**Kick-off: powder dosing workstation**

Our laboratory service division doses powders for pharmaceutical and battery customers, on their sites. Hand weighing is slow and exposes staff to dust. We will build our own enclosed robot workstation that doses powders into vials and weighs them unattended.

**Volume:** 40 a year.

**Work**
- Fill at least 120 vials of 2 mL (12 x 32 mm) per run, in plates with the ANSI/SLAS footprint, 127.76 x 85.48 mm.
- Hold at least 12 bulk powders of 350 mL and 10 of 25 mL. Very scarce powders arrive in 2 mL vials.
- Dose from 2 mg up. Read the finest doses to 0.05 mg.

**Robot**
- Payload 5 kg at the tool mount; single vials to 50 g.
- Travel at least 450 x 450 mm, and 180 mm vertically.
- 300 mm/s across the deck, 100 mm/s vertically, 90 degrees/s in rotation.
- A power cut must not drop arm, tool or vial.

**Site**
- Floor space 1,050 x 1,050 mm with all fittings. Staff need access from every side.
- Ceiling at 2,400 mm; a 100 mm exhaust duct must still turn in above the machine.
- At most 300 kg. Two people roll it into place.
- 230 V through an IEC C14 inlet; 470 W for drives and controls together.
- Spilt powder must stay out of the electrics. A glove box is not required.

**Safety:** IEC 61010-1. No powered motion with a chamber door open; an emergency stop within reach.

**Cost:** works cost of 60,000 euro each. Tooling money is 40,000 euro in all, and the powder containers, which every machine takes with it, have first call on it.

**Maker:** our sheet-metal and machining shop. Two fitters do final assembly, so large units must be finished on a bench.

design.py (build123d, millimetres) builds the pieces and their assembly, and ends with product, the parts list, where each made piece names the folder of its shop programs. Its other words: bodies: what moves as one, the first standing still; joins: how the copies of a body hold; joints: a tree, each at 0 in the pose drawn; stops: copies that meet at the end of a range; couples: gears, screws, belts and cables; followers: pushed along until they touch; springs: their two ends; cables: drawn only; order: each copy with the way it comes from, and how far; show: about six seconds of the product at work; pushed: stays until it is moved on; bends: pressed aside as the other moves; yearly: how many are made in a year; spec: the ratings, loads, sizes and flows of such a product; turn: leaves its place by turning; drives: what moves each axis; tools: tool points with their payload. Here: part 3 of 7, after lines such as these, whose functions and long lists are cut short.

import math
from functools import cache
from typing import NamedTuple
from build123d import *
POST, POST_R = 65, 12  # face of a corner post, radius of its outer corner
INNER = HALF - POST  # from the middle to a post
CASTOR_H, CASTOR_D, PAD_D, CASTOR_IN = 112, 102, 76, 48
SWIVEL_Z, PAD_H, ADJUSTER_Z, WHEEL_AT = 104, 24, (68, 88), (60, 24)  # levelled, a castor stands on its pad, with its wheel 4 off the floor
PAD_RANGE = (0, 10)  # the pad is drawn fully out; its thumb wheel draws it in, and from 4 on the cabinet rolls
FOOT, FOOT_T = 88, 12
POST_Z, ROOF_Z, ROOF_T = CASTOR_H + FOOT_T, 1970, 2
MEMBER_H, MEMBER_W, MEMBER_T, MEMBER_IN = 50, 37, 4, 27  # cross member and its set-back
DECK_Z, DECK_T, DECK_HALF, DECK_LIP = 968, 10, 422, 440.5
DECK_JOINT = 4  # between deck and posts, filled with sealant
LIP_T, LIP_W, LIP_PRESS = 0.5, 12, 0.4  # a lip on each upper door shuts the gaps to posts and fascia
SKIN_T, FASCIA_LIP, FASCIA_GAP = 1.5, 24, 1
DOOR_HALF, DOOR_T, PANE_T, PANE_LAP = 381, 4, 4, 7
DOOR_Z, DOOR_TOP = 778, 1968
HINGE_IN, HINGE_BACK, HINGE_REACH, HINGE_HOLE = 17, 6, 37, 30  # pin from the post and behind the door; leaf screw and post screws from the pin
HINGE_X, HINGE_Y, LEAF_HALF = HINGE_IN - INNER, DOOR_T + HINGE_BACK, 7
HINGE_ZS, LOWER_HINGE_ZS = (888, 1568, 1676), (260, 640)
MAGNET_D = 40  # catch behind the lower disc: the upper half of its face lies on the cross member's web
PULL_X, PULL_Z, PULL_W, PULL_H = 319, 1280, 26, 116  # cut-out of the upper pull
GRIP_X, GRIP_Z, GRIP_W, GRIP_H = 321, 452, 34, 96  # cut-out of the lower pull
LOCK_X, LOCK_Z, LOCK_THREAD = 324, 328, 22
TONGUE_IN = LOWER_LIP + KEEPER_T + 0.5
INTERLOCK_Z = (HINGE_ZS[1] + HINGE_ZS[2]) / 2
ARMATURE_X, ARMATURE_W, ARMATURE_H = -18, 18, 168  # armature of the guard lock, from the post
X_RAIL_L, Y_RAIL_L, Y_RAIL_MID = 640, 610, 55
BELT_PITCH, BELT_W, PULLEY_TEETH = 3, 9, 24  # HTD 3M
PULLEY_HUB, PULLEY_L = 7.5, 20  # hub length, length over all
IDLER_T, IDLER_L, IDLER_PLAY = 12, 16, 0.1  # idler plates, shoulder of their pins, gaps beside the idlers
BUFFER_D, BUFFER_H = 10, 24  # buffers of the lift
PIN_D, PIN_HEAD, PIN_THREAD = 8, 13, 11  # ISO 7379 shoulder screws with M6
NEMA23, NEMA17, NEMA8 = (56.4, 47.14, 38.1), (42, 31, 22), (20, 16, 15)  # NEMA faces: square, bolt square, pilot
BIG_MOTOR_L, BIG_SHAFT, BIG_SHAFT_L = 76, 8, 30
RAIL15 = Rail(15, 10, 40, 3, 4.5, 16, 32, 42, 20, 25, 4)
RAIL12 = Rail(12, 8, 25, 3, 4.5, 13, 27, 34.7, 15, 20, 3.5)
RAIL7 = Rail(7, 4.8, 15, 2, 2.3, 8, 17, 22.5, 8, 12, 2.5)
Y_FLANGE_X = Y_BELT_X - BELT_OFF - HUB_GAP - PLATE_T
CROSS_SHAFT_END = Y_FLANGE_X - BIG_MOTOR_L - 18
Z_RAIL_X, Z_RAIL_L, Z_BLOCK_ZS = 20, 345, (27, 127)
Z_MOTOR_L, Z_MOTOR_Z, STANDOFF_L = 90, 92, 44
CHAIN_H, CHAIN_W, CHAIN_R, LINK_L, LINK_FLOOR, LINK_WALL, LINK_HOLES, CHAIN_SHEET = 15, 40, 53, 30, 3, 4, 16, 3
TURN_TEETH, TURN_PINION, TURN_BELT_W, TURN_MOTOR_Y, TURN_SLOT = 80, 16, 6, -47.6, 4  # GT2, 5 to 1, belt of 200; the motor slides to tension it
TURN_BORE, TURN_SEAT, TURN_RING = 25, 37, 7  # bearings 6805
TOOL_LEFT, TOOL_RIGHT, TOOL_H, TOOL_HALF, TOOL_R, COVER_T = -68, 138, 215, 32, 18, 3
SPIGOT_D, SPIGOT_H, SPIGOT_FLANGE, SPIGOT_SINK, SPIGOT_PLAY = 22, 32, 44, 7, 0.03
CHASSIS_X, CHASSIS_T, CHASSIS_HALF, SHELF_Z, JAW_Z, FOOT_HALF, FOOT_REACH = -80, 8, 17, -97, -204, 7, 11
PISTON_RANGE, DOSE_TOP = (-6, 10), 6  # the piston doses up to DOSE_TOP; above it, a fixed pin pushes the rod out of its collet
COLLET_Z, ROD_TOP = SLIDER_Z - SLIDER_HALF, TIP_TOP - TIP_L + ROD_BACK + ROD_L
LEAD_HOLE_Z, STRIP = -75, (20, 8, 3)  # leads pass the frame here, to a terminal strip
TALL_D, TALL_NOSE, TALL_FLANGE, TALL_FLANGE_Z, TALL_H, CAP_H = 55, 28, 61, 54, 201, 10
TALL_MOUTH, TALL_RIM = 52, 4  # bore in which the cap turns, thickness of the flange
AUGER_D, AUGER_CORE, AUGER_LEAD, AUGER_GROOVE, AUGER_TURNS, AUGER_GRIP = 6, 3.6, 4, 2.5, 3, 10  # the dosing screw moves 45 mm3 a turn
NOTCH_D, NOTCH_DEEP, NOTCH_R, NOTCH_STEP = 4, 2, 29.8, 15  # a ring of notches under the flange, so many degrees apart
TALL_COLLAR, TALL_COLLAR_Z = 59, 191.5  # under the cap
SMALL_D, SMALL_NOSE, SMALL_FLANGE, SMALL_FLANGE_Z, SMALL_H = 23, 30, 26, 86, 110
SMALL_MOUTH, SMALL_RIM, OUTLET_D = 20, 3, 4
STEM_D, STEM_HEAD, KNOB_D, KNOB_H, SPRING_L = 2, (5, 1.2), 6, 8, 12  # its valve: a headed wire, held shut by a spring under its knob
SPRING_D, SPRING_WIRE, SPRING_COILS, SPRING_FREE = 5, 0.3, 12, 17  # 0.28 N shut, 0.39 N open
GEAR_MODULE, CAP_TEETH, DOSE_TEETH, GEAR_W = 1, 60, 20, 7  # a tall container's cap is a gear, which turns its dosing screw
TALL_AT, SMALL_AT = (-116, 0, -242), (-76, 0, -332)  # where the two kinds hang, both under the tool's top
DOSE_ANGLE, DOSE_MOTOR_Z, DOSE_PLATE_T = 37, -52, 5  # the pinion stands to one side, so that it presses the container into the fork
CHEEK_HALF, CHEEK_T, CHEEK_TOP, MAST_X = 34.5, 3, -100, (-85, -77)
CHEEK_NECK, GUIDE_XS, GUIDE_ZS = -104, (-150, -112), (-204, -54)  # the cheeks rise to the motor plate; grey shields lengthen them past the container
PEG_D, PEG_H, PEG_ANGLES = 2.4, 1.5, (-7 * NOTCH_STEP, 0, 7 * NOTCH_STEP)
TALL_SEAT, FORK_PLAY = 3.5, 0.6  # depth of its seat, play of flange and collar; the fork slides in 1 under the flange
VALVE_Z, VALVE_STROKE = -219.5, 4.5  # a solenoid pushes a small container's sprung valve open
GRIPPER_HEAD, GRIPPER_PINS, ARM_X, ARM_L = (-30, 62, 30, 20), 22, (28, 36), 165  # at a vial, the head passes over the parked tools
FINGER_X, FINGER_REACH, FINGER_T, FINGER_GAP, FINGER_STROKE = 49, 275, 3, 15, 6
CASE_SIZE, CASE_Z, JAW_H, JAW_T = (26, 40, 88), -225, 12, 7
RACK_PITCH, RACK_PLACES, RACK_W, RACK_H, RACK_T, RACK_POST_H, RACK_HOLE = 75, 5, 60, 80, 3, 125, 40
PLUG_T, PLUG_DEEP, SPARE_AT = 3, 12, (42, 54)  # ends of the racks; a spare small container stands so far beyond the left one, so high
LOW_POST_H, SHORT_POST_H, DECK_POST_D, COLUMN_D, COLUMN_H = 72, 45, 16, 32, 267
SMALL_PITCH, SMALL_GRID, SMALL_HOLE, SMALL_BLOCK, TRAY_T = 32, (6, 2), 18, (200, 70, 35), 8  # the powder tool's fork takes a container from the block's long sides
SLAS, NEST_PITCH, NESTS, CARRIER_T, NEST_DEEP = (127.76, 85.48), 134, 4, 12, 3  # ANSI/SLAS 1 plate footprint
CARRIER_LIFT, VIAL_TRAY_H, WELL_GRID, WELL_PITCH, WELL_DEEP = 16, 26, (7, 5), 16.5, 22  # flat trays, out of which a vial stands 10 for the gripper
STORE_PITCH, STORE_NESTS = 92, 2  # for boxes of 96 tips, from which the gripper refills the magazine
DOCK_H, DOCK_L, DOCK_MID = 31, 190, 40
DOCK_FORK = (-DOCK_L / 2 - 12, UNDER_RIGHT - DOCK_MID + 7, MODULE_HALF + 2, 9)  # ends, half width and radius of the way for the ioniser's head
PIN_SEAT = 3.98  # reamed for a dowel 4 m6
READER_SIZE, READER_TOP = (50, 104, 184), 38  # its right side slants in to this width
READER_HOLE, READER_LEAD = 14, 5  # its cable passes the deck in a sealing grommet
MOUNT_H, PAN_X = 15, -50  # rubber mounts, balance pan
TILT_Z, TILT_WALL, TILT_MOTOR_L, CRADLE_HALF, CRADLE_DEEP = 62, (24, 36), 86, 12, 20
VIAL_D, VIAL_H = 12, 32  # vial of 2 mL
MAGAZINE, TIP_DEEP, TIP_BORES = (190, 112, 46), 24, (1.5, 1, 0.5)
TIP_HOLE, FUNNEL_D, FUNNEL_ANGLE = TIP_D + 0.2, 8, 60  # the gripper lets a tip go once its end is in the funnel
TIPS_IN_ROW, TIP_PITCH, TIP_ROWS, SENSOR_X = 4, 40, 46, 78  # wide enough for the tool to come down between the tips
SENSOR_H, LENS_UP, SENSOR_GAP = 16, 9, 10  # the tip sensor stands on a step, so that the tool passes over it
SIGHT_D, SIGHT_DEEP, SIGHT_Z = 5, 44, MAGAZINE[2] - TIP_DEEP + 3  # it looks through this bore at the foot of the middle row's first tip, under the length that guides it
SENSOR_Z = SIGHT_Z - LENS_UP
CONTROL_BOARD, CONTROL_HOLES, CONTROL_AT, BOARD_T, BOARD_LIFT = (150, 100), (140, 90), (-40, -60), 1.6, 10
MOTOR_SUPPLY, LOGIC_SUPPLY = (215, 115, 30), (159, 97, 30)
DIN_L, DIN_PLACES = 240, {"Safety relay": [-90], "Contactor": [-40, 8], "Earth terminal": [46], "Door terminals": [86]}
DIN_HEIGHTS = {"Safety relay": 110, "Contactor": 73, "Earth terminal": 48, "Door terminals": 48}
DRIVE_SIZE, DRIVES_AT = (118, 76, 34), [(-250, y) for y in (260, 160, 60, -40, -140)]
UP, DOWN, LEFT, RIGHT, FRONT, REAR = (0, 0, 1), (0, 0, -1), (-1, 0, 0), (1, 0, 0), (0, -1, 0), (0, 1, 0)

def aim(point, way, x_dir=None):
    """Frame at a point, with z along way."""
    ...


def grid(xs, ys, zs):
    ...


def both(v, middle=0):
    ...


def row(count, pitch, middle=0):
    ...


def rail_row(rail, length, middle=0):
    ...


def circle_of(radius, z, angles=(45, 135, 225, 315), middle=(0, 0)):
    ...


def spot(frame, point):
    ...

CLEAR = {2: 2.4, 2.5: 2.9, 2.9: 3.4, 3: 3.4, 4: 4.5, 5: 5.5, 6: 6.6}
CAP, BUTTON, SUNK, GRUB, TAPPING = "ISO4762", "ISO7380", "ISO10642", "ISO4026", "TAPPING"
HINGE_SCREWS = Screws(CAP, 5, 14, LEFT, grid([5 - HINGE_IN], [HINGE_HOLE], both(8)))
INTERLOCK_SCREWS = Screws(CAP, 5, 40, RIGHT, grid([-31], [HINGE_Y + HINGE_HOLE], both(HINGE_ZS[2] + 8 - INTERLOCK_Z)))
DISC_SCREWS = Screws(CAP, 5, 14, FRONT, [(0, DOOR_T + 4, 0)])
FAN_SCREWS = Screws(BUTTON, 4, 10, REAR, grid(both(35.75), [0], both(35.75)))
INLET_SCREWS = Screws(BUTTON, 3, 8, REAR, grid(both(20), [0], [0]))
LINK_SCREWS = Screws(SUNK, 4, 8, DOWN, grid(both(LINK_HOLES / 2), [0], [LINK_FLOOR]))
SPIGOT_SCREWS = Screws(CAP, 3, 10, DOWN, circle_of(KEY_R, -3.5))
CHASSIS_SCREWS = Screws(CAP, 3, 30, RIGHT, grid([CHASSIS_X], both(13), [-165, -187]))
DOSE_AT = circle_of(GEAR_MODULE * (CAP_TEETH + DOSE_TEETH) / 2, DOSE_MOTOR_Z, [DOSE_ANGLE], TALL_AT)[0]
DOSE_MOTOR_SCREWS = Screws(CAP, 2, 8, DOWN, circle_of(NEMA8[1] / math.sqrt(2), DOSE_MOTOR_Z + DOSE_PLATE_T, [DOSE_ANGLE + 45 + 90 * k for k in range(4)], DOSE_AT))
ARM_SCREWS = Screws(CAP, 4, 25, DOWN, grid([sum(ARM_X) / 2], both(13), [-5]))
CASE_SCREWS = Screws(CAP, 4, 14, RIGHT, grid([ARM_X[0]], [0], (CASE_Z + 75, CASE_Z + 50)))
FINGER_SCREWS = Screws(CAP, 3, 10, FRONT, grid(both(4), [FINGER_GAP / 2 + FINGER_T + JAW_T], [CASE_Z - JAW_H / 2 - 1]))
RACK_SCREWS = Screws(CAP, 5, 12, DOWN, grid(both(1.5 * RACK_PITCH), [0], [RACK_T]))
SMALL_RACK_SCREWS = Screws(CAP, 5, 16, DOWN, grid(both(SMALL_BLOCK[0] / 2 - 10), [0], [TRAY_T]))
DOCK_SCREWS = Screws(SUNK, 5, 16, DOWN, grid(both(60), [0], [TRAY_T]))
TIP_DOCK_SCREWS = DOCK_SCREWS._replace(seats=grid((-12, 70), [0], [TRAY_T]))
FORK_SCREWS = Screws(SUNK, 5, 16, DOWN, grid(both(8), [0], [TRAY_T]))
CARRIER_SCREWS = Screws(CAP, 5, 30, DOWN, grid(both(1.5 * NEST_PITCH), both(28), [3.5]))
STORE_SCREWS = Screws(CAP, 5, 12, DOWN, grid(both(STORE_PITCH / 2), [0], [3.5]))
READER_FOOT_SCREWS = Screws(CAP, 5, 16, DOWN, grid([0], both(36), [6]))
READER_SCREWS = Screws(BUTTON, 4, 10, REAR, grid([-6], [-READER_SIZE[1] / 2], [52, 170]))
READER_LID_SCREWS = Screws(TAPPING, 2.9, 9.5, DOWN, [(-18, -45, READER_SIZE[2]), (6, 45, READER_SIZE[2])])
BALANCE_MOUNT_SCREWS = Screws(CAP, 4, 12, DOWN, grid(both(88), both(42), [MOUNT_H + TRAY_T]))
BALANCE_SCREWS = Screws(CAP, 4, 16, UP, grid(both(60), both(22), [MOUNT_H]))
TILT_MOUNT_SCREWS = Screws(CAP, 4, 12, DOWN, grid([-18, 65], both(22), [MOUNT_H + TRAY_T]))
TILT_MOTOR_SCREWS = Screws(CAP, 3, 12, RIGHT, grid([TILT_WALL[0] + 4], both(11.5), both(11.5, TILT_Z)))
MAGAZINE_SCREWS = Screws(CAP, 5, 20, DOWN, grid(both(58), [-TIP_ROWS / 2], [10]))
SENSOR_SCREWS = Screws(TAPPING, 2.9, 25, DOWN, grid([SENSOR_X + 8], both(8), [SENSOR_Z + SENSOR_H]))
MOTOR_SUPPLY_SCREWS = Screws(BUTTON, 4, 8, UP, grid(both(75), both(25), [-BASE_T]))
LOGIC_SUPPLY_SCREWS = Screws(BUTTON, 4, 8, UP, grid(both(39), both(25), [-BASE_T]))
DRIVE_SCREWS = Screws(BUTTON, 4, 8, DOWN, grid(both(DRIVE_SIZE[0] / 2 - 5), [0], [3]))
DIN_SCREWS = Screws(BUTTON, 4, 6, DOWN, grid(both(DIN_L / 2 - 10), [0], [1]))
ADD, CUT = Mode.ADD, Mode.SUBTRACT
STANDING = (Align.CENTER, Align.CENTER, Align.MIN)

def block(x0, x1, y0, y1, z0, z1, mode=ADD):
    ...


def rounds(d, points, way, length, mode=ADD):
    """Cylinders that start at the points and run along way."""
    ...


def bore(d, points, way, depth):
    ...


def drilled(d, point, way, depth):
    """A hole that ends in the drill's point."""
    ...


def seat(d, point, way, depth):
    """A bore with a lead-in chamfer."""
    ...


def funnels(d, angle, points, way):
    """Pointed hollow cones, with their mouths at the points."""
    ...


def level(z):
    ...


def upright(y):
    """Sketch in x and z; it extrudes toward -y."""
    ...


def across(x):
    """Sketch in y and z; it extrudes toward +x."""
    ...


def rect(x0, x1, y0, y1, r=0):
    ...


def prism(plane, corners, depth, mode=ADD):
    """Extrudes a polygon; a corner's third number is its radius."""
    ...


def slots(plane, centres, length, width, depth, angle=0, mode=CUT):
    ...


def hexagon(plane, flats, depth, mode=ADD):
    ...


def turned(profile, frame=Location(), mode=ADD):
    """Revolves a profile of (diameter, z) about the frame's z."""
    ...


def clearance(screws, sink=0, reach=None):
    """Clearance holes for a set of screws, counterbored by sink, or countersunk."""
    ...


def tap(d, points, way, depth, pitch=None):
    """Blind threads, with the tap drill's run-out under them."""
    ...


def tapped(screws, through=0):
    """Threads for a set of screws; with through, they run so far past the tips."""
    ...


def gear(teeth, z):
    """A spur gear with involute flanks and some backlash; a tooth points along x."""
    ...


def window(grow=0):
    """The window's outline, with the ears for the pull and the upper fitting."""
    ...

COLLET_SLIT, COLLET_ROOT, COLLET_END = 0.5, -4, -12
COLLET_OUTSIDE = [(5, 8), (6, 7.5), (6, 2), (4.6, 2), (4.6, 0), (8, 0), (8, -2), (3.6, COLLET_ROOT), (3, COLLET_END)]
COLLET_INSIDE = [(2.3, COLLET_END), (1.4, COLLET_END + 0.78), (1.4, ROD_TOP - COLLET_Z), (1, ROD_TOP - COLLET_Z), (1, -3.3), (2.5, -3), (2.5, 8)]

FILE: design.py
@cache
def make_rod_collet():  # its two jaws are bored 0.04 closer than the rod, whose tapered end spreads them
    with BuildPart() as collet:
        turned(COLLET_OUTSIDE + COLLET_INSIDE)
        block(*both(COLLET_SLIT / 2), -4, 4, COLLET_END, COLLET_ROOT, CUT)
    return collet.part


def fork_seat(at, slot, flange_d, z, deep):
    """A slot that is open toward -x and ends round a container, and the seat for its flange."""
    slots(level(z - 20), [(at[0] - 20, 0)], 40 + slot, slot, 20 + deep)
    bore(flange_d, [(at[0], 0, z)], UP, deep + 10)


@cache
def make_container_holder():
    back, prongs, (x, _, z) = CHASSIS_X + CHASSIS_T, TALL_AT[0] - 10, SMALL_AT
    tall_seat, small_seat, tunnel = TALL_AT[2] + TALL_FLANGE_Z, z + SMALL_FLANGE_Z, SMALL_FLANGE / 2 + 0.4
    fork = tunnel + 1.6
    with BuildPart() as holder:
        prism(level(tall_seat - 6), rect(prongs, back, *both(CHEEK_HALF), 3), CHEEK_TOP - tall_seat + 6)
        block(prongs, CHEEK_NECK, *both(CHEEK_HALF), tall_seat, DOSE_MOTOR_Z)
        block(prongs, CHASSIS_X + 3, *both(CHEEK_HALF - CHEEK_T), tall_seat + TALL_SEAT, DOSE_MOTOR_Z, CUT)
        block(CHASSIS_X, back, *both(CHASSIS_HALF), tall_seat, -158)
        fork_seat(TALL_AT, TALL_D + FORK_PLAY, TALL_FLANGE + FORK_PLAY, tall_seat, TALL_SEAT)
        seat(TALL_FLANGE + FORK_PLAY, (TALL_AT[0], 0, tall_seat + TALL_SEAT), DOWN, TALL_SEAT)
        for peg in circle_of(NOTCH_R, tall_seat, PEG_ANGLES, TALL_AT):
            turned([(0, 0), (PEG_D, 0), (PEG_D, PEG_H - 0.4), (PEG_D - 0.8, PEG_H), (0, PEG_H)], Pos(*peg))
        block(*MAST_X, -CHEEK_HALF + 3, 8, CHEEK_TOP, DOSE_MOTOR_Z)
        prism(upright(8), [(MAST_X[0], CHEEK_TOP), (MAST_X[1], CHEEK_TOP - 14), (MAST_X[1], CHEEK_TOP)], CHEEK_HALF + 5)
        prism(level(DOSE_MOTOR_Z), rect(prongs, back + 2, -CHEEK_HALF, CHEEK_HALF + 5, 3), DOSE_PLATE_T)
        slots(level(DOSE_MOTOR_Z), [(TALL_AT[0] - 20, 0)], 40 + TALL_D + FORK_PLAY, TALL_D + FORK_PLAY, DOSE_PLATE_T)
        seat(TALL_COLLAR + FORK_PLAY, (TALL_AT[0], 0, DOSE_MOTOR_Z + DOSE_PLATE_T), DOWN, DOSE_PLATE_T)  # it rises round the collar, which is wider than the slot, and so holds the top
        bore(NEMA8[2] + 0.2, [DOSE_AT], UP, DOSE_PLATE_T)
        slots(level(DOSE_MOTOR_Z), [circle_of(15, 0, [DOSE_ANGLE], DOSE_AT)[0][:2]], 35, 5, DOSE_PLATE_T, DOSE_ANGLE)  # the motor's shaft comes in by this slot
        clearance(DOSE_MOTOR_SCREWS)
        block(x - 7, x + 6.5, *both(fork), VALVE_Z, tall_seat - 6)  # the fork for small containers hangs under the tool
        prism(level(small_seat - 4), [(x - 5, -fork), (x + fork, -fork, fork - 1), (x + fork, fork, fork - 1), (x - 5, fork)], VALVE_Z - small_seat + 7)
        slots(level(small_seat + 1.5), [(x - 20, 0)], 40 + 2 * tunnel, 2 * tunnel, VALVE_Z - small_seat - 1.5)
        fork_seat(SMALL_AT, SMALL_D + FORK_PLAY, SMALL_FLANGE + FORK_PLAY, small_seat, 1.5)
        bore(10.2, [(x, 0, VALVE_Z)], UP, 24)
        bore(4.4, [(x, 0, VALVE_Z + 20)], FRONT, 20)  # leads of the valve solenoid
        clearance(CHASSIS_SCREWS, sink=14)
    return holder.part


@cache
def make_container_shield():  # it keeps draughts off the container that is weighed
    with BuildPart() as shield:
        prism(upright(SKIN_T / 2), rect(*GUIDE_XS, *GUIDE_ZS, 4), SKIN_T)
    return shield.part


# ---------------------------------------------------------------- containers
TALL_OUTSIDE = [(10, -TALL_NOSE), (10.2, 7 - TALL_NOSE), (RACK_HOLE - 0.7, -4), (RACK_HOLE - 0.5, 0), (44, 0), (51.8, 14), (52.6, TALL_FLANGE_Z), (TALL_FLANGE - 0.2, TALL_FLANGE_Z), (TALL_FLANGE, TALL_FLANGE_Z + TALL_RIM),
                (53, TALL_FLANGE_Z + TALL_RIM + 3), (TALL_D, TALL_COLLAR_Z), (TALL_COLLAR, TALL_COLLAR_Z), (TALL_COLLAR, TALL_COLLAR_Z + 2), (TALL_D, TALL_COLLAR_Z + 4), (TALL_D, TALL_H)]
TALL_INSIDE = [(TALL_MOUTH + 0.1, TALL_H), (48.6, 14.5), (41.2, 1.6), (36.4, 1.2), (36.2, -3), (AUGER_D + 0.4, 8 - TALL_NOSE), (AUGER_D + 0.25, -TALL_NOSE)]


@cache
def make_tall_container():  # 400 mL
    with BuildPart() as container:
        turned(TALL_OUTSIDE + TALL_INSIDE)
        bore(NOTCH_D, circle_of(NOTCH_R, TALL_FLANGE_Z, range(0, 360, NOTCH_STEP)), UP, NOTCH_DEEP)
    return container.part


CAP_WEB_Z = TALL_H + CAP_H - 2.2
AUGER_TOP = CAP_WEB_Z - 0.5
CAP_ROOM = [(0, CAP_WEB_Z), (AUGER_D - 0.08, CAP_WEB_Z), (AUGER_D - 0.08, CAP_WEB_Z - 2.8), (AUGER_D + 0.08, AUGER_TOP - AUGER_GRIP), (9.8, AUGER_TOP - AUGER_GRIP), (10.1, CAP_WEB_Z), (49.2, CAP_WEB_Z), (49.6, TALL_H - 5)]


@cache
def make_container_cap():  # its skirt turns in the container's mouth, and its hub grips the dosing screw's knurl
    with BuildPart() as cap:
        gear(CAP_TEETH, TALL_H)
        turned([(0, TALL_H + CAP_H), (52, TALL_H + CAP_H), (57, TALL_H + GEAR_W), (TALL_MOUTH - 0.25, TALL_H + GEAR_W), (TALL_MOUTH - 0.25, TALL_H), (TALL_MOUTH - 0.35, TALL_H - 5), (0, TALL_H - 5)])
        turned([*CAP_ROOM, (0, TALL_H - 5)], mode=CUT)
    return cap.part


AUGER_NECK = AUGER_TURNS * AUGER_LEAD - TALL_NOSE
AUGER_PROFILE = [(0, -TALL_NOSE), (AUGER_D, -TALL_NOSE), (AUGER_D, AUGER_NECK), (AUGER_CORE, AUGER_NECK), (AUGER_CORE, AUGER_NECK + AUGER_LEAD), (AUGER_D, AUGER_NECK + AUGER_LEAD), (AUGER_D, AUGER_TOP - 0.5), (AUGER_D - 1, AUGER_TOP), (0, AUGER_TOP)]


@cache
def make_dosing_screw():  # its flight fills the outlet, and holds the powder back when it stands
    start = -TALL_NOSE - AUGER_LEAD
    with BuildPart() as groove:
        with BuildLine() as path:
            Helix(AUGER_LEAD, AUGER_LEAD, AUGER_D / 2, center=(0, 0, start))
        with BuildSketch(upright(0)) as section:
            with Locations((AUGER_CORE / 2, start)):
                Rectangle(AUGER_D / 2, AUGER_GROOVE, align=(Align.MIN, Align.MIN))
        sweep(section.sketch, path.line, is_frenet=True)
    with BuildPart() as auger:
        turned([(0, -TALL_NOSE), (AUGER_D, -TALL_NOSE), *AUGER_PROFILE[-3:]])
        for k in range(AUGER_TURNS + 1):
            with Locations((0, 0, k * AUGER_LEAD)):
                add(groove.part, mode=CUT)
        turned([(AUGER_D + 2, AUGER_NECK), *AUGER_PROFILE[3:5], (AUGER_D + 2, AUGER_NECK + AUGER_LEAD)], mode=CUT)
    return auger.part


SMALL_END, SMALL_TOP, KNOB_Z = STEM_HEAD[1] - SMALL_NOSE, SMALL_FLANGE_Z + SMALL_RIM, SMALL_H - KNOB_H
SMALL_OUTSIDE = [(OUTLET_D + 2.2, SMALL_END), (SMALL_HOLE - 0.6, -8), (SMALL_HOLE - 0.4, 0), (SMALL_D - 1.8, 0), (SMALL_D, SMALL_FLANGE_Z), (SMALL_FLANGE, SMALL_FLANGE_Z), (SMALL_FLANGE, SMALL_TOP)]
SMALL_INSIDE = [(SMALL_MOUTH, SMALL_TOP), (SMALL_MOUTH, SMALL_TOP - 2.8), (18.2, 4), (14.8, 0.8), (14.6, -7.5), (OUTLET_D, SMALL_END + 1), (OUTLET_D, SMALL_END)]


@cache
def make_small_container():  # 28 mL
    with BuildPart() as container:
        turned(SMALL_OUTSIDE + SMALL_INSIDE)
    return container.part


NECK_OUTSIDE = [(SMALL_MOUTH - 0.8, SMALL_TOP - 3.8), (SMALL_MOUTH + 0.08, SMALL_TOP - 2.8), (SMALL_MOUTH + 0.08, SMALL_TOP), (25, SMALL_TOP), (25, SMALL_TOP + 2), (20, SMALL_TOP + 7), (18, SMALL_H - 3), (16, SMALL_H - 2)]
NECK_INSIDE = [(KNOB_D + 0.2, SMALL_H - 2), (KNOB_D + 0.2, KNOB_Z - VALVE_STROKE), (SPRING_D + 0.3, KNOB_Z - VALVE_STROKE), (SPRING_D + 0.3, KNOB_Z - SPRING_L), (STEM_D + 0.2, KNOB_Z - SPRING_L), (STEM_D + 0.2, SMALL_TOP - 3.8)]


@cache
def make_small_cap():  # it guides the valve, seats its spring, and stops its knob
    with BuildPart() as cap:
        turned(NECK_OUTSIDE + NECK_INSIDE)
    return cap.part


STEM_TOP, STEM_THREAD = KNOB_Z + 4, 6  # M2


@cache
def make_valve_stem():  # its head shuts the outlet from below
    with BuildPart() as stem:
        turned([(0, -SMALL_NOSE), (STEM_HEAD[0], -SMALL_NOSE), (STEM_HEAD[0], SMALL_END), (STEM_D, SMALL_END), (STEM_D, STEM_TOP), (0, STEM_TOP)])
    return stem.part


KNOB_PROFILE = [(0, KNOB_Z), (KNOB_D, KNOB_Z), (KNOB_D, SMALL_H - 0.5), (KNOB_D - 1, SMALL_H), (0, SMALL_H)]


@cache
def make_valve_knob():
    with BuildPart() as knob:
        turned(KNOB_PROFILE)
        tap(STEM_D, [(0, 0, KNOB_Z)], UP, 5)
    return knob.part


@cache
def make_valve_spring():
    return ring(SPRING_D - 2 * SPRING_WIRE, SPRING_D, SPRING_L)


# ---------------------------------------------------------------- gripper
@cache
def make_gripper_head():
    x0, x1, half, height = GRIPPER_HEAD
    with BuildPart() as head:
        prism(level(-height), rect(x0, x1, -half, half, 8), height)
        seat(SPIGOT_FLANGE, (0, 0, 0), DOWN, SPIGOT_SINK)
        bore(11, [(0, 0, 0)], DOWN, height)
        prism(level(-height), rect(-7.5, FINGER_X + 7, -7, 7, 5.5), height / 2, CUT)  # way for the cable
        tapped(SPIGOT_SCREWS, through=height)
        clearance(ARM_SCREWS, sink=5)
        bore(4.2, grid([0], both(GRIPPER_PINS), [-height]), UP, 6)  # for the fork's pins
    return head.part


@cache
def make_gripper_arm():
    with BuildPart() as arm:
        block(*ARM_X, *both(CASE_SIZE[1] / 2), -GRIPPER_HEAD[3] - ARM_L, -GRIPPER_HEAD[3])
        tapped(ARM_SCREWS)
        clearance(CASE_SCREWS)
    return arm.part


@cache
def make_gripper_finger():  # a vial or a tip's hub centres on the edges of its slot
    top, neck = CASE_Z - 1, CASE_Z - JAW_H
    with BuildPart() as finger:
        prism(upright(FINGER_GAP / 2 + FINGER_T), [(-8, top, 1), (-8, neck, 1), (-3.5, neck - 6, 3), (-3.5, -FINGER_REACH, 1), (3.5, -FINGER_REACH, 1), (3.5, neck - 6, 3), (8, neck, 1), (8, top, 1)], FINGER_T)
        slots(upright(FINGER_GAP / 2 + FINGER_T), [(0, 7 - FINGER_REACH)], 22, 3, FINGER_T, 90)
        tapped(FINGER_SCREWS, through=1)
    return finger.part


# ---------------------------------------------------------------- deck furniture
@cache
def make_container_rack():
    half, places = RACK_PLACES * RACK_PITCH / 2, row(RACK_PLACES, RACK_PITCH)
    with BuildPart() as rack:
        block(-half, half, *both(RACK_W / 2), 0, RACK_H)
        block(-half, half, *both(RACK_W / 2 - RACK_T), RACK_T, RACK_H - RACK_T, CUT)
        bore(RACK_HOLE, grid(places, [0], [RACK_H]), DOWN, RACK_T)
        bore(20, grid(places, [0], [0]), UP, RACK_T)
        clearance(RACK_SCREWS)
        bore(11, [(x, y, RACK_H) for x, y, _ in RACK_SCREWS.seats], DOWN, RACK_T)
    return rack.part


def rack_plug(play):
    """A plate over a rack's end, with a hollow plug inside the tube."""
    half, low, high = RACK_W / 2 - RACK_T - play, RACK_T + play, RACK_H - RACK_T - play
    prism(across(0), rect(*both(RACK_W / 2), 0, RACK_H, 1), PLUG_T)
    prism(across(-PLUG_DEEP), rect(-half, half, low, high, 2), PLUG_DEEP)
    prism(across(-PLUG_DEEP), rect(2 - half, half - 2, low + 2, high - 2, 1), PLUG_DEEP, CUT)


@cache
def make_spare_holder():  # it shuts the left rack's far end, and keeps a filled small container at hand for the operator
    x, z = SPARE_AT
    with BuildPart() as holder:
        rack_plug(0.35)
        prism(upright(15), [(PLUG_T, 2), (x + 4, 2, 4), (x + 22, 24, 4), (x + 22, z, 3), (PLUG_T, z)], 30)
        bore(SMALL_HOLE, [(x, 0, z)], DOWN, SMALL_NOSE + VALVE_STROKE + 1.5)
    return holder.part


def post_profile(d, height):
    return [(0, 0), (d - 1, 0), (d, 0.5), (d, height - 0.5), (d - 1, height), (0, height)]


def deck_post(d, height, holes=(0,)):
    with BuildPart() as post:
        turned(post_profile(d, height))
        tap(5, grid(holes, [0], [0]), UP, 12)
        tap(5, grid(holes, [0], [height]), DOWN, 12)
    return post.part


@cache
def make_rack_post():
    return deck_post(DECK_POST_D, RACK_POST_H)


@cache
def make_low_post():
    return deck_post(DECK_POST_D, LOW_POST_H)


@cache
def make_short_post():
    return deck_post(DECK_POST_D, SHORT_POST_H)


@cache
def make_dock_column():
    return deck_post(COLUMN_D, COLUMN_H, [x for x, _, _ in FORK_SCREWS.seats])


SMALL_PLACES = grid(*[row(count, SMALL_PITCH) for count in SMALL_GRID], [SMALL_BLOCK[2]])
WELLS = grid(*[row(count, WELL_PITCH) for count in WELL_GRID], [VIAL_TRAY_H])


@cache
def make_small_rack():
    length, width, height = SMALL_BLOCK
    with BuildPart() as rack:
        block(*both(length / 2), *both(width / 2), 0, height)
        bore(SMALL_HOLE, SMALL_PLACES, DOWN, height)
        clearance(SMALL_RACK_SCREWS, sink=height)
    return rack.part


@cache
def make_vial_tray():  # ANSI/SLAS 1 footprint, for vials of 2 mL
    with BuildPart() as vials:
        prism(level(0), rect(*both(SLAS[0] / 2), *both(SLAS[1] / 2), 3.2), VIAL_TRAY_H)
        bore(VIAL_D + 0.5, WELLS, DOWN, WELL_DEEP)
    return vials.part


def carrier(count, pitch, plate, screws):
    """A row of nests for plates of this length and width."""
    length, width = plate[0] / 2 + 0.3, plate[1] / 2 + 0.3
    with BuildPart() as nests:
        prism(level(0), rect(*both(count * pitch / 2 + 4), *both(round(width) + 7), 5), CARRIER_T)
        for x in row(count, pitch):
            prism(level(CARRIER_T - NEST_DEEP), rect(*both(length, x), *both(width), 3.3), NEST_DEEP, CUT)
        clearance(screws, sink=CARRIER_T)
    return nests.part


@cache
def make_plate_carrier():
    return carrier(NESTS, NEST_PITCH, SLAS, CARRIER_SCREWS)


@cache
def make_store_carrier():
    return carrier(STORE_NESTS, STORE_PITCH, SLAS[::-1], STORE_SCREWS)


def dock_channel(screws):
    room = TOOL_HALF + COVER_T + 0.5
    with BuildPart() as channel:
        block(*both(DOCK_L / 2), *both(room + 6), 0, DOCK_H)
        block(*both(DOCK_L / 2), *both(room), TRAY_T, DOCK_H, CUT)
        clearance(screws)
        bore(PIN_SEAT, [(0, 0, 0)], UP, TRAY_T)
    return channel.part


@cache
def make_tool_dock():
    return dock_channel(DOCK_SCREWS)


@cache
def make_tip_tool_dock():  # its floor is forked round the ioniser's head
    start, end, half, radius = DOCK_FORK
    with BuildPart() as forked:
        add(dock_channel(TIP_DOCK_SCREWS))
        prism(level(0), rect(start, end, *both(half), radius), TRAY_T, CUT)
    return forked.part


@cache
def make_gripper_fork():  # the gripper is lifted off two pins, and leaves by the open end
    (x0, x1, half, _), gap = GRIPPER_HEAD, CASE_SIZE[1] / 2 + 1
    with BuildPart() as fork:
        prism(level(0), [(x0, -half - 2, 10), (x1, -half - 2, 3), (x1, -gap, 3), (ARM_X[0] - 2, -gap, 2), (ARM_X[0] - 2, gap, 2), (x1, gap, 3), (x1, half + 2, 3), (x0, half + 2, 10)], TRAY_T)
        clearance(FORK_SCREWS)
        bore(PIN_SEAT, grid([0], both(GRIPPER_PINS), [0]), UP, TRAY_T)
    return fork.part


@cache
def make_reader_housing():
    x, y, top = READER_SIZE[0] / 2, READER_SIZE[1] / 2, READER_SIZE[2] - 3
    with BuildPart() as housing:
        prism(upright(y), [(-x, 0), (x, 0), (READER_TOP - x, top), (-x, top)], 2 * y)
        fillet([edge for edge in housing.edges() if edge.length > top - 1], 3)
        prism(upright(y - 3), [(3 - x, 6), (x - 3.4, 6), (READER_TOP - x - 3, top), (3 - x, top)], 2 * y - 6, CUT)
        rounds(10, [(u, v, top) for u, v, _ in READER_LID_SCREWS.seats], DOWN, 14)
        tapped(READER_LID_SCREWS)
        clearance(READER_SCREWS)
        clearance(READER_FOOT_SCREWS)
        bore(READER_HOLE + 4, [(0, 0, 0)], UP, 6)
        prism(upright(y), rect(-16, 10, 105, 145, 3), 3, CUT)  # the reader looks out at the rear
    return housing.part


@cache
def make_reader_lid():
    with BuildPart() as lid:
        prism(level(READER_SIZE[2] - 3), rect(-READER_SIZE[0] / 2, READER_TOP - READER_SIZE[0] / 2, *both(READER_SIZE[1] / 2), 3), 3)
        clearance(READER_LID_SCREWS)
    return lid.part


@cache
def make_balance_plate():
    with BuildPart() as plate:
        prism(level(MOUNT_H), rect(-100, 100, -54, 54, 8), TRAY_T)
        clearance(BALANCE_MOUNT_SCREWS)
        clearance(BALANCE_SCREWS)
    return plate.part


SHIELD_D, SHIELD_T, SHIELD_H = 60, 2, 42


@cache
def make_draught_shield():
    with BuildPart() as shield:
        rounds(SHIELD_D, [(0, 0, 0)], UP, SHIELD_H)
        bore(SHIELD_D - 2 * SHIELD_T, [(0, 0, 0)], UP, SHIELD_H)
    return shield.part

@cache
def make_tilt_frame():
    with BuildPart() as frame:
        prism(level(MOUNT_H), rect(-26, 73, -30, 30, 4), TRAY_T)
        prism(level(MOUNT_H + TRAY_T), rect(*TILT_WALL, -18, 18, 2), TILT_Z + 17 - MOUNT_H - TRAY_T)
        seat(16.1, (TILT_WALL[1], 0, TILT_Z), LEFT, 12)
        bore(9.2, [(sum(TILT_WALL) / 2, -18, 35)], REAR, 25)
        clearance(TILT_MOUNT_SCREWS)
        clearance(TILT_MOTOR_SCREWS, sink=4)
    return frame.part


@cache
def make_vial_cradle():
    with BuildPart() as cradle:
        prism(level(-CRADLE_HALF), rect(-CRADLE_HALF, 23, *both(CRADLE_HALF), 3), 2 * CRADLE_HALF)
        seat(VIAL_D + 0.4, (0, 0, CRADLE_HALF), DOWN, CRADLE_DEEP)
        bore(6, [(23, 0, 0)], LEFT, 13)
        bore(4, [(16, 0, CRADLE_HALF)], DOWN, CRADLE_HALF)
    return cradle.part


def magazine_places(k):
    return grid(row(TIPS_IN_ROW, TIP_PITCH, -26), [row(len(TIP_BORES), TIP_ROWS)[k]], [MAGAZINE[2]])


@cache
def make_tip_magazine():
    with BuildPart() as magazine:
        prism(level(0), rect(*both(MAGAZINE[0] / 2), *both(MAGAZINE[1] / 2), 5), MAGAZINE[2])
        block(SENSOR_X - SENSOR_GAP, MAGAZINE[0], *both(MAGAZINE[1]), SENSOR_Z, MAGAZINE[2], CUT)
        for k in range(len(TIP_BORES)):
            bore(TIP_HOLE, magazine_places(k), DOWN, TIP_DEEP)
            funnels(FUNNEL_D, FUNNEL_ANGLE, magazine_places(k), DOWN)
        drilled(SIGHT_D, (SENSOR_X - SENSOR_GAP, 0, SIGHT_Z), LEFT, SIGHT_DEEP)
        clearance(MAGAZINE_SCREWS, sink=MAGAZINE[2])
        tapped(SENSOR_SCREWS)
    return magazine.part


# ---------------------------------------------------------------- bought parts
ORIGIN = [(0, 0, 0)]


@cache
def make_screw(kind, d, length):
    with BuildPart() as screw:
        if kind == SUNK:
            turned([(0, 0), (2.24 * d, 0), (d, -0.62 * d), (d, -length), (0, -length)])
            top, key = 0, 0.6 * d
        elif kind == GRUB:
            rounds(d, ORIGIN, DOWN, length)
            top, key = 0, 0.5 * d
        elif kind == TAPPING:
            turned([(0, 2.4), (3.6, 2.4), (5.5, 1.4), (5.5, 0), (d, 0), (d, 0.8 * d - length), (0.6, -length), (0, -length)])
            top, key = 2.4, 0.6 * d
        elif kind == CAP:
            head = {2: 3.8, 3: 5.5, 4: 7, 5: 8.5, 6: 10}[d]
            turned([(0, d), (head - 0.2 * d, d), (head, 0.9 * d), (head, 0), (d, 0), (d, -length), (0, -length)])
            top, key = d, 0.8 * d
        else:
            top, key = 0.55 * d, 0.6 * d
            turned([(0, top), (0.85 * d, top), (1.55 * d, 0.32 * d), (1.9 * d, 0.08 * d), (1.9 * d, 0), (d, 0), (d, -length), (0, -length)])
        hexagon(level(top - 0.4 * d), key, d, CUT)
    return screw.part


def nut(thread, flats, height):
    with BuildPart() as body:
        hexagon(level(0), flats, height)
        bore(thread, ORIGIN, UP, height)
    return body.part


def ring(inside, outside, height):
    with BuildPart() as body:
        rounds(outside, ORIGIN, UP, height)
        bore(inside, ORIGIN, UP, height)
    return body.part


def bearing_ring(d, outside, width, outer):
    step = 0.32 * (outside - d)
    return ring(d + step + 0.2, outside, width) if outer else ring(d, d + step, width)


@cache
def make_castor_plate():
    with BuildPart() as plate:
        turned([(0, SWIVEL_Z - 8), (40, SWIVEL_Z - 8), (40, SWIVEL_Z), (80, SWIVEL_Z), (80, CASTOR_H), (12, CASTOR_H), (12, CASTOR_H + FOOT_T), (0, CASTOR_H + FOOT_T)])
    return plate.part


@cache
def make_castor_body():
    (x, z), (low, high), roof = WHEEL_AT, ADJUSTER_Z, PAD_H + PAD_RANGE[1]
    with BuildPart() as body:
        turned([(0, SWIVEL_Z), (82, SWIVEL_Z), (84, 94), (CASTOR_D - 2, 66), (CASTOR_D, 46), (CASTOR_D - 8, 24), (PAD_D + 2, 22), (PAD_D + 2, roof), (0, roof)])
        prism(upright(21), [(0, 24), (x + 6, 14, 8), (x + 8, 50, 20), (38, 100), (0, 100)], 42)
        block(39.5, 90, -15, 15, 0, 70, CUT)
        bore(PAD_D + 2, ORIGIN, UP, roof)
        for y in (-1, 1):
            block(-42, 22, y * 20, y * 60, low - 2, high + 2, CUT)
        bore(70, [(0, 0, low)], UP, high - low)
        bore(12.1, ORIGIN, UP, SWIVEL_Z - 9)
        bore(40.06, [(0, 0, SWIVEL_Z)], DOWN, 8)
        rounds(8, [(x, -15, z)], REAR, 30)
    return body.part


@cache
def make_castor_pad():
    with BuildPart() as pad:
        turned([(0, 0), (PAD_D - 6, 0), (PAD_D, 5), (PAD_D, PAD_H), (12, PAD_H), (12, ADJUSTER_Z[1] - 4), (0, ADJUSTER_Z[1] - 4)])
    return pad.part


@cache
def make_castor_adjuster():
    with BuildPart() as wheel:
        rounds(68, [(0, 0, ADJUSTER_Z[0])], UP, ADJUSTER_Z[1] - ADJUSTER_Z[0])
        bore(12, [*ORIGIN, *circle_of(36, 0, range(0, 360, 36))], UP, CASTOR_H)
    return wheel.part


@cache
def make_castor_wheel():
    with BuildPart() as wheel:
        turned([(8.06, -14.9), (36, -14.9), (40, -12), (40, 12), (36, 14.9), (8.06, 14.9)], aim((WHEEL_AT[0], 0, WHEEL_AT[1]), REAR))
    return wheel.part


@cache
def make_hinge_bracket():
    with BuildPart() as bracket:
        prism(level(-15), [(-HINGE_IN, 18), (-5.5, 18), (-5.5, 0), (5.5, 0), (9, 6.5), (9, 23), (5 - HINGE_IN, 23), (5 - HINGE_IN, 42), (-HINGE_IN, 42)], 30)
        rounds(11, [(0, 0, -15)], UP, 30)
        prism(level(-7.05), [(-8, -8), (10, -8), (10, 6.5), (3, 6.5), (3, 15), (-8, 15)], 14.1, CUT)  # the leaf's heel stops in this corner, with the door's edge clear
        rounds(5, [(0, 0, -8)], UP, 16)
        clearance(HINGE_SCREWS)
    return bracket.part


@cache
def make_hinge_leaf():
    with BuildPart() as leaf:
        rounds(11, [(0, 0, -LEAF_HALF)], UP, 2 * LEAF_HALF)
        block(-13, 22, -HINGE_BACK, 3, *both(LEAF_HALF))
        prism(upright(12), rect(*both(19, HINGE_REACH), -18, 18, 3), HINGE_BACK + 12)
        prism(level(-9), [(HINGE_REACH + 11, 2), (HINGE_REACH + 37, 2, 3), (HINGE_REACH + 37, 23, 5), (HINGE_REACH + 22, 23, 3), (HINGE_REACH + 11, 12)], 18)
        bore(5.05, [(0, 0, -LEAF_HALF)], UP, 2 * LEAF_HALF)
        bore(15, [(HINGE_REACH, 4 - HINGE_BACK, 0)], REAR, 20)
        bore(CLEAR[5], [(HINGE_REACH, 0, 0)], FRONT, HINGE_BACK)
        bore(7, [(HINGE_REACH, -HINGE_BACK, 0)], REAR, 1)
    return leaf.part


@cache
def make_pane():
    with BuildPart() as pane:
        prism(upright(PANE_T), window(PANE_LAP), PANE_T)
    return pane.part


@cache
def make_upper_pull():  # its collar lines the door's slot; behind the door it widens, so that the fingers hook
    left, right, half = -PULL_W / 2 - 3, PULL_W / 2 + 20, PULL_H / 2 + 3
    with BuildPart() as pull:
        prism(upright(56), rect(left, right, -half, half, 6), 56 - DOOR_T)
        slots(upright(DOOR_T), [(0, 0)], PULL_H - 0.3, PULL_W - 0.3, DOOR_T, 90, ADD)
        prism(upright(54), rect(left + 2, right - 2, 2 - half, half - 2, 4), 52 - DOOR_T, CUT)
        slots(upright(DOOR_T + 2), [(0, 0)], PULL_H - 3.3, PULL_W - 3.3, DOOR_T + 2, 90)
    return pull.part


@cache
def make_lower_pull():
    w, h = GRIP_W / 2, GRIP_H / 2
    with BuildPart() as pull:
        prism(upright(0), rect(*both(w + 3), *both(h + 3), 4), 1.5)
        prism(upright(16), rect(*both(w - 0.1), *both(h - 0.1), 1), 16)
        prism(upright(14.5), rect(*both(w - 1.6), *both(h - 1.6), 1), 13.5, CUT)
        prism(upright(1), rect(1.6 - w, w - 11, *both(h - 1.6), 1), 2.5, CUT)  # leaves a lip to hook
        for s in (-1, 1):
            prism(level(-20), [(s * (w - 0.5), SKIN_T), (s * (w + 0.5), SKIN_T), (s * (w - 0.5), SKIN_T + 5)], 40)  # barbs
    return pull.part


@cache
def make_catch_magnet():
    with BuildPart() as magnet:
        rounds(MAGNET_D, [(0, DOOR_T, 0)], REAR, MEMBER_IN - DOOR_T)
        clearance(DISC_SCREWS, sink=MEMBER_IN)
    return magnet.part


@cache
def make_interlock_actuator():  # the lock's magnet pulls square on it, right over its bond to the door
    with BuildPart() as armature:
        prism(upright(DOOR_T + 10), rect(*both(ARMATURE_W / 2, ARMATURE_X), *both(ARMATURE_H / 2), 3), 10)
    return armature.part


@cache
def make_door_interlock():
    with BuildPart() as switch:
        prism(upright(52), rect(-36, 0, -85, 85, 3), 52 - DOOR_T - 10)
        for z in both(55):
            block(-36, -16, 52, 68, *both(12, z))
            block(-36, -35, 17, 27, *both(20, z), CUT)
        clearance(INTERLOCK_SCREWS, sink=6)
    return switch.part


@cache
def make_door_lip():  # three lengths, butted at the corners and notched for hinge leaves and armature, are one solid
    side, top, foot = INNER + LIP_PRESS, ROOF_Z + FASCIA_GAP + LIP_PRESS - DOOR_Z, DECK_Z - DOOR_Z
    with BuildPart() as lip:
        block(-side, side, 0, LIP_T, foot, top)
        block(LIP_W - side, side - LIP_W, 0, LIP_T, foot, top - LIP_W, CUT)
        for z in HINGE_ZS[1:]:
            block(-DOOR_HALF, 0, 0, LIP_T, *both(LEAF_HALF, z - DOOR_Z), CUT)
        block(*both(ARMATURE_W / 2, INNER + ARMATURE_X), 0, LIP_T, *both(ARMATURE_H / 2, INTERLOCK_Z - DOOR_Z), CUT)
    return lip.part


@cache
def make_deck_joint():
    start, out = HINGE_Y + HINGE_BACK, POST + DECK_JOINT
    with BuildPart() as sealant:
        prism(level(-DECK_T), [(POST, start), (out, start), (out, out, 2), (start, out), (start, POST), (POST, POST, 1)], DECK_T)
        bore(2 * HINGE_IN, [(POST + HINGE_IN, HINGE_Y, 0), (HINGE_Y, POST + HINGE_IN, 0)], DOWN, DECK_T)
    return sealant.part


def weld_stud(foot):
    with BuildPart() as stud:
        turned([(0, 0), (foot, 0), (foot, 0.8), (5, 0.8), (5, 12), (0, 12)])
    return stud.part


@cache
def make_door_stud():
    return weld_stud(6.5)


@cache
def make_earth_stud():
    return weld_stud(13)


@cache
def make_stud_nut():
    return nut(5, 8, 4.7)


make_earth_nut = make_stud_nut
RING_T, RING_END, RING_MID = 0.8, 17.8, 2.5  # ring terminal: thickness, from the stud to the sleeve's end, height of the wire
WASHER_T = 0.6


@cache
def make_earth_ring():
    with BuildPart() as terminal:
        rounds(9.5, ORIGIN, UP, RING_T)
        block(0, 9, -1.7, 1.7, 0, RING_T)
        rounds(4.9, [(RING_END, 0, RING_MID)], LEFT, 10.5)
        bore(5.3, ORIGIN, UP, RING_T)
    return terminal.part


@cache
def make_earth_washer():  # DIN 6798 A 5.3, pressed flat
    with BuildPart() as washer:
        rounds(10, ORIGIN, UP, WASHER_T)
        bore(5.3, ORIGIN, UP, WASHER_T)
        with PolarLocations(4.5, 14):
            Box(1.6, 0.4, WASHER_T, align=STANDING, mode=CUT)
    return washer.part


@cache
def make_lock_housing():
    with BuildPart() as housing:
        turned([(14.1, -4), (26, -4), (30, -2), (30, 0), (LOCK_THREAD, 0), (LOCK_THREAD, 18), (14.1, 18)])
    return housing.part


@cache
def make_lock_nut():
    return nut(LOCK_THREAD, 27, 5)


@cache
def make_lock_insert():
    with BuildPart() as insert:
        rounds(14, [(0, 0, -4)], UP, TONGUE_IN + 4)
        block(-1, 1, -4, 4, -4, 4, CUT)
    return insert.part


@cache
def make_lock_tongue():
    with BuildPart() as tongue:
        prism(level(TONGUE_IN), rect(-10, 45, -9, 9, 8), 3)
    return tongue.part


@cache
def make_stop_button():
    with BuildPart() as button:
        turned([(0, -20), (22, -20), (29, -16), (29, -10), (18, -8), (18, -3), (23, -3), (23, 0), (16, 0), (16, 14), (0, 14)])
    return button.part


@cache
def make_stop_button_nut():
    return ring(16, 21, 5)


@cache
def make_stop_contacts():
    with BuildPart() as contacts:
        rounds(20, [(0, 0, 9)], UP, 17)
        bore(16, ORIGIN, UP, 14)
    return contacts.part


@cache
def make_gas_inlet():
    with BuildPart() as inlet:
        hexagon(level(0), 19, 6)
        rounds(14, [(0, 0, -14)], UP, 32)
        bore(6, [(0, 0, -14)], UP, 32)
    return inlet.part


@cache
def make_gas_inlet_nut():
    return nut(14, 19, 4)


@cache
def make_data_socket():
    with BuildPart() as socket:
        turned([(0, -8), (27, -8), (27, 0), (20, 0), (20, 24), (0, 24)])
        block(-6, 6, -5, 5, -8, 6, CUT)
    return socket.part


@cache
def make_data_socket_nut():
    return nut(20, 24, 4)


@cache
def make_mains_inlet():
    with BuildPart() as inlet:
        block(-25, 25, SKIN_T, SKIN_T + 8, -28, 28)
        block(-14, 14, -1, 55, -24, 24)
        block(-12, 12, -1, 15, -21, -4, CUT)
        block(-9, 9, -4, -1, 8, 20)
        tapped(INLET_SCREWS, through=2)
    return inlet.part


@cache
def make_fan():
    with BuildPart() as fan:
        prism(upright(SKIN_T + 25), rect(-40, 40, -40, 40, 4), 25)
        bore(76, [(0, SKIN_T, 0)], REAR, 25)
        rounds(32, [(0, SKIN_T + 2, 0)], REAR, 23)
        block(-39, 39, SKIN_T + 22, SKIN_T + 25, -2, 2)
        block(-2, 2, SKIN_T + 22, SKIN_T + 25, -39, 39)
        with Locations(*[Rot(0, a, 0) * Pos(25, SKIN_T + 11, 0) * Rot(40, 0, 0) for a in range(0, 360, 72)]):
            Box(22, 1.2, 22)
        tapped(FAN_SCREWS, through=2)
    return fan.part


def supply(size, screws):
    with BuildPart() as unit:
        block(*both(size[0] / 2), *both(size[1] / 2), 0, size[2])
        block(-size[0] / 2, 14 - size[0] / 2, *both(size[1] / 2 - 6), 18, size[2], CUT)
        tapped(screws, through=2)
    return unit.part


@cache
def make_motor_supply():
    return supply(MOTOR_SUPPLY, MOTOR_SUPPLY_SCREWS)


@cache
def make_logic_supply():
    return supply(LOGIC_SUPPLY, LOGIC_SUPPLY_SCREWS)


@cache
def make_stepper_drive():
    length, width, height = DRIVE_SIZE
    with BuildPart() as drive:
        block(*both(length / 2), *both(width / 2), 0, 3)
        block(*both(length / 2 - 11), *both(width / 2), 3, height)
        clearance(DRIVE_SCREWS)
    return drive.part


@cache
def make_mounting_rail():  # EN 60715, 35 x 7.5
    with BuildPart() as rail:
        prism(across(-DIN_L / 2), [(-13.5, 0), (13.5, 0), (13.5, 6.5), (17.5, 6.5), (17.5, 7.5), (12.5, 7.5), (12.5, 1), (-12.5, 1), (-12.5, 7.5), (-17.5, 7.5), (-17.5, 6.5), (-13.5, 6.5)], DIN_L)
        clearance(DIN_SCREWS)
    return rail.part


def rail_unit(width, length, height):
    with BuildPart() as unit:
        block(*both(width / 2), *both(length / 2), 4, height)
        prism(across(-width / 2), [(-18, 4), (18, 4), (17, 6.5), (17.5, 6.5), (17.5, 7.5), (-17.5, 7.5), (-17.5, 6.5), (-17, 6.5)], width, CUT)
    return unit.part


@cache
def make_safety_relay():
    return rail_unit(45, 100, DIN_HEIGHTS["Safety relay"])


@cache
def make_earth_terminal():
    return rail_unit(24, 60, DIN_HEIGHTS["Earth terminal"])


@cache
def make_contactor():
    return rail_unit(45, 58, DIN_HEIGHTS["Contactor"])


@cache
def make_door_terminals():
    return rail_unit(52, 60, DIN_HEIGHTS["Door terminals"])


@cache
def make_board_standoff():
    return nut(3, 5.5, BOARD_LIFT)


def rail(size, length):
    with BuildPart() as bar:
        rail_section(size, length, 0, ADD)
        seats = grid(rail_row(size, length), [0], [size.h])
        bore(size.screw + 0.5, seats, DOWN, size.h)
        bore(2 * size.screw + 0.1, seats, DOWN, size.sink)
    return bar.part


def rail_section(size, length, play, mode):
    w, waist, h = size.w / 2 + play, 0.42 * size.w + play, size.h
    half = [(w, -play), (w, 0.45 * h), (waist, 0.58 * h), (waist, 0.68 * h), (w, 0.8 * h), (w, h + play)]
    prism(across(-length / 2), half + [(-y, z) for y, z in half[::-1]], length, mode)


def block_holes(size):
    return grid(both(size.along / 2), both(size.across / 2), [size.top])


def rail_block(size):
    with BuildPart() as carriage:
        block(*both(0.33 * size.block_l), *both(size.block_w / 2), size.top / 4, size.top)
        block(*both(size.block_l / 2), *both(size.block_w / 2 - 0.4), size.top / 4, size.top - 0.5)
        rail_section(size, size.block_l, 0.03, CUT)
        bore(size.screw, block_holes(size), DOWN, size.deep)
    return carriage.part


@cache
def make_y_rail():
    return rail(RAIL15, Y_RAIL_L)


@cache
def make_y_block():
    return rail_block(RAIL15)


@cache
def make_z_rail():
    return rail(RAIL12, Z_RAIL_L)


@cache
def make_z_block():
    return rail_block(RAIL12)


@cache
def make_piston_rail():
    return rail(RAIL7, 60)


@cache
def make_piston_block():
    return rail_block(RAIL7)


@cache
def make_x_rail():
    return rail(RAIL15, X_RAIL_L)


make_x_block = make_y_block


@cache
def make_buffer():
    with BuildPart() as buffer:
        rounds(BUFFER_D, ORIGIN, UP, BUFFER_H)
        rounds(4, ORIGIN, DOWN, 6)
    return buffer.part


@cache
def make_chain_link():  # the end link; the chain between two of them is drawn by its side bands, among the cables
    with BuildPart() as link:
        block(*both(LINK_L / 2), *both(CHAIN_W / 2), 0, CHAIN_H)
        block(*both(LINK_L / 2), *both(CHAIN_W / 2 - LINK_WALL), LINK_FLOOR, CHAIN_H - 2, CUT)
        block(*both(LINK_L / 2), -6, 6, LINK_FLOOR, CHAIN_H, CUT)
        clearance(LINK_SCREWS)
    return link.part


@cache
def make_bridge_dowel():
    with BuildPart() as dowel:
        turned([(0, 0), (3.4, 0), (4, 0.6), (4, 15.4), (3.4, 16), (0, 16)])
    return dowel.part


def bolt_square(face):
    return grid(both(face[1] / 2), both(face[1] / 2), [0])


def stepper(face, length, shaft, hole, encoder, right_through=False):
    """Flange on z = 0, the shaft toward +z; encoder is the length of the rear housing."""
    half = face[0] / 2
    corner = 0.07 * face[0]
    with BuildPart() as motor:
        prism(level(encoder - length), rect(-half, half, -half, half, corner), length - encoder)
        prism(level(-length), rect(*both(half - 1), *both(half - 1), 2.5 * corner), encoder)
        rounds(face[2], ORIGIN, UP, 1.6)
        bore(shaft + 0.06, [(0, 0, 1.6)], DOWN, length + 1.6 if right_through else length - encoder)
        bore(hole, bolt_square(face), DOWN, 5)
        if face == NEMA23:
            for x, y, _ in bolt_square(face):
                block(x - math.copysign(4.8, x), 2 * x, y - math.copysign(4.8, y), 2 * y, -length, -5, CUT)
    return motor.part


def motor_shaft(d, inside, outside):
    with BuildPart() as shaft:
        rounds(d, [(0, 0, -inside)], UP, inside + outside)
        block(d / 2 - 0.5, d, -d, d, 5, outside, CUT)
    return shaft.part


@cache
def make_y_motor():
    return stepper(NEMA23, BIG_MOTOR_L, BIG_SHAFT, 5.1, 20, right_through=True)


@cache
def make_y_motor_shaft():
    return motor_shaft(BIG_SHAFT, Y_FLANGE_X - CROSS_SHAFT_END - 0.5, BIG_SHAFT_L)


@cache
def make_x_motor():
    return stepper(NEMA23, BIG_MOTOR_L, BIG_SHAFT, 5.1, 20)


@cache
def make_x_motor_shaft():
    return motor_shaft(BIG_SHAFT, 54, BIG_SHAFT_L)


@cache
def make_z_motor():
    return stepper(NEMA17, Z_MOTOR_L, 5, 3, 42)


@cache
def make_z_motor_shaft():
    return motor_shaft(5, 46, 23)


@cache
def make_turn_motor():
    return stepper(NEMA17, 64, 5, 3, 16)


@cache
def make_turn_motor_shaft():
    return motor_shaft(5, 46, 24)


@cache
def make_piston_motor():
    return stepper(NEMA8, 50, 3.5, 2, 20)


@cache
def make_piston_screw():  # ordered with its end ground down to the pin that ejects the rod
    end = SHELF_Z - ROD_TOP - DOSE_TOP
    with BuildPart() as screw:
        turned([(0, -28), (3.5, -28), (3.5, 49), (2, 49), (2, end - 9.5), (0.7, end - 9.2), (0.7, end), (0, end)])
    return screw.part


@cache
def make_piston_nut():
    with BuildPart() as bush:
        hexagon(level(0), 10, 3)
        rounds(8, ORIGIN, DOWN, 6)
        bore(3.56, [(0, 0, 3)], DOWN, 9)
    return bush.part


@cache
def make_dosing_motor():
    return stepper(NEMA8, 40, 4, 2, 10)


@cache
def make_dosing_motor_shaft():
    return motor_shaft(4, 28, 18)


@cache
def make_dosing_pinion():
    with BuildPart() as pinion:
        gear(DOSE_TEETH, 5)
        rounds(12, ORIGIN, UP, 5)
        bore(4, ORIGIN, UP, 5 + GEAR_W)
        bore(3, [(0, 0, 2.5)], RIGHT, 6)
    return pinion.part


VALVE_CORE = [(3, 10), (5, 12), (5, 22), (0, 22)]  # its armature, with the conical pole


@cache
def make_valve_solenoid():
    with BuildPart() as solenoid:
        turned([(3.06, 0), (10, 0), (10, 24), (0, 24), *VALVE_CORE[-1:], (5.06, VALVE_CORE[-1][1]), *[(d + 0.06, z - VALVE_STROKE) for d, z in VALVE_CORE[1::-1]]])
    return solenoid.part


@cache
def make_valve_plunger():
    with BuildPart() as plunger:
        turned([(0, 0), (3, 0), *VALVE_CORE])
    return plunger.part


@cache
def make_lead_terminal():
    with BuildPart() as strip:
        block(*both(STRIP[0] / 2), *both(STRIP[1] / 2), 0, STRIP[2])
    return strip.part


TILT_FACE = (28, 23, 16)


@cache
def make_tilt_motor():
    return stepper(TILT_FACE, TILT_MOTOR_L, 6, 3, 22)


@cache
def make_tilt_motor_shaft():
    return motor_shaft(6, 20, 25)


def pulley(teeth, pitch, hole, hub, hub_l, length, screw=0):
    """Hub end on z = 0, teeth between two flanges above it."""
    tip, deep = teeth * pitch / (2 * math.pi) - 0.127 * pitch, 0.42 * pitch
    groove = [(tip, -0.38 * pitch), (tip - deep, -0.17 * pitch), (tip - deep, 0.17 * pitch), (tip, 0.38 * pitch)]
    with BuildPart() as wheel:
        rounds(hub, ORIGIN, UP, hub_l)
        rounds(2 * tip + 3.5, [(0, 0, hub_l), (0, 0, length - 1)], UP, 1)
        prism(level(hub_l + 1), [spot(Rot(0, 0, 360 * k / teeth + math.degrees(u / tip)), (r, 0, 0))[:2] for k in range(teeth) for r, u in groove], length - hub_l - 2)
        bore(hole, ORIGIN, UP, length)
        if screw:
            bore(screw, [(0, 0, hub_l / 2)], RIGHT, hub)
    return wheel.part


@cache
def make_drive_pulley():
    return pulley(PULLEY_TEETH, BELT_PITCH, BIG_SHAFT, 16, PULLEY_HUB, PULLEY_L, 4)


@cache
def make_idler_pulley():
    return pulley(PULLEY_TEETH, BELT_PITCH, PIN_D + 0.04, 12, 3.3, IDLER_L - 2 * IDLER_PLAY)


@cache
def make_turn_pinion():
    return pulley(TURN_PINION, 2, 5, 13, 7, 16, 3)


@cache
def make_turn_pulley():
    with BuildPart() as wheel:
        add(pulley(TURN_TEETH, 2, TURN_BORE, 35, 7, 16, 4))
        rounds(28.5, ORIGIN, DOWN, 4)
        bore(TURN_BORE, ORIGIN, DOWN, 4)
    return wheel.part


def shoulder_screw(length):
    with BuildPart() as pin:
        turned([(0, -PIN_THREAD), (6, -PIN_THREAD), (6, 0), (PIN_D, 0), (PIN_D, length), (PIN_HEAD, length), (PIN_HEAD, length + 5.5), (0, length + 5.5)])
        hexagon(level(length + 2), 4, 4, CUT)
    return pin.part


@cache
def make_idler_pin():
    return shoulder_screw(IDLER_L)
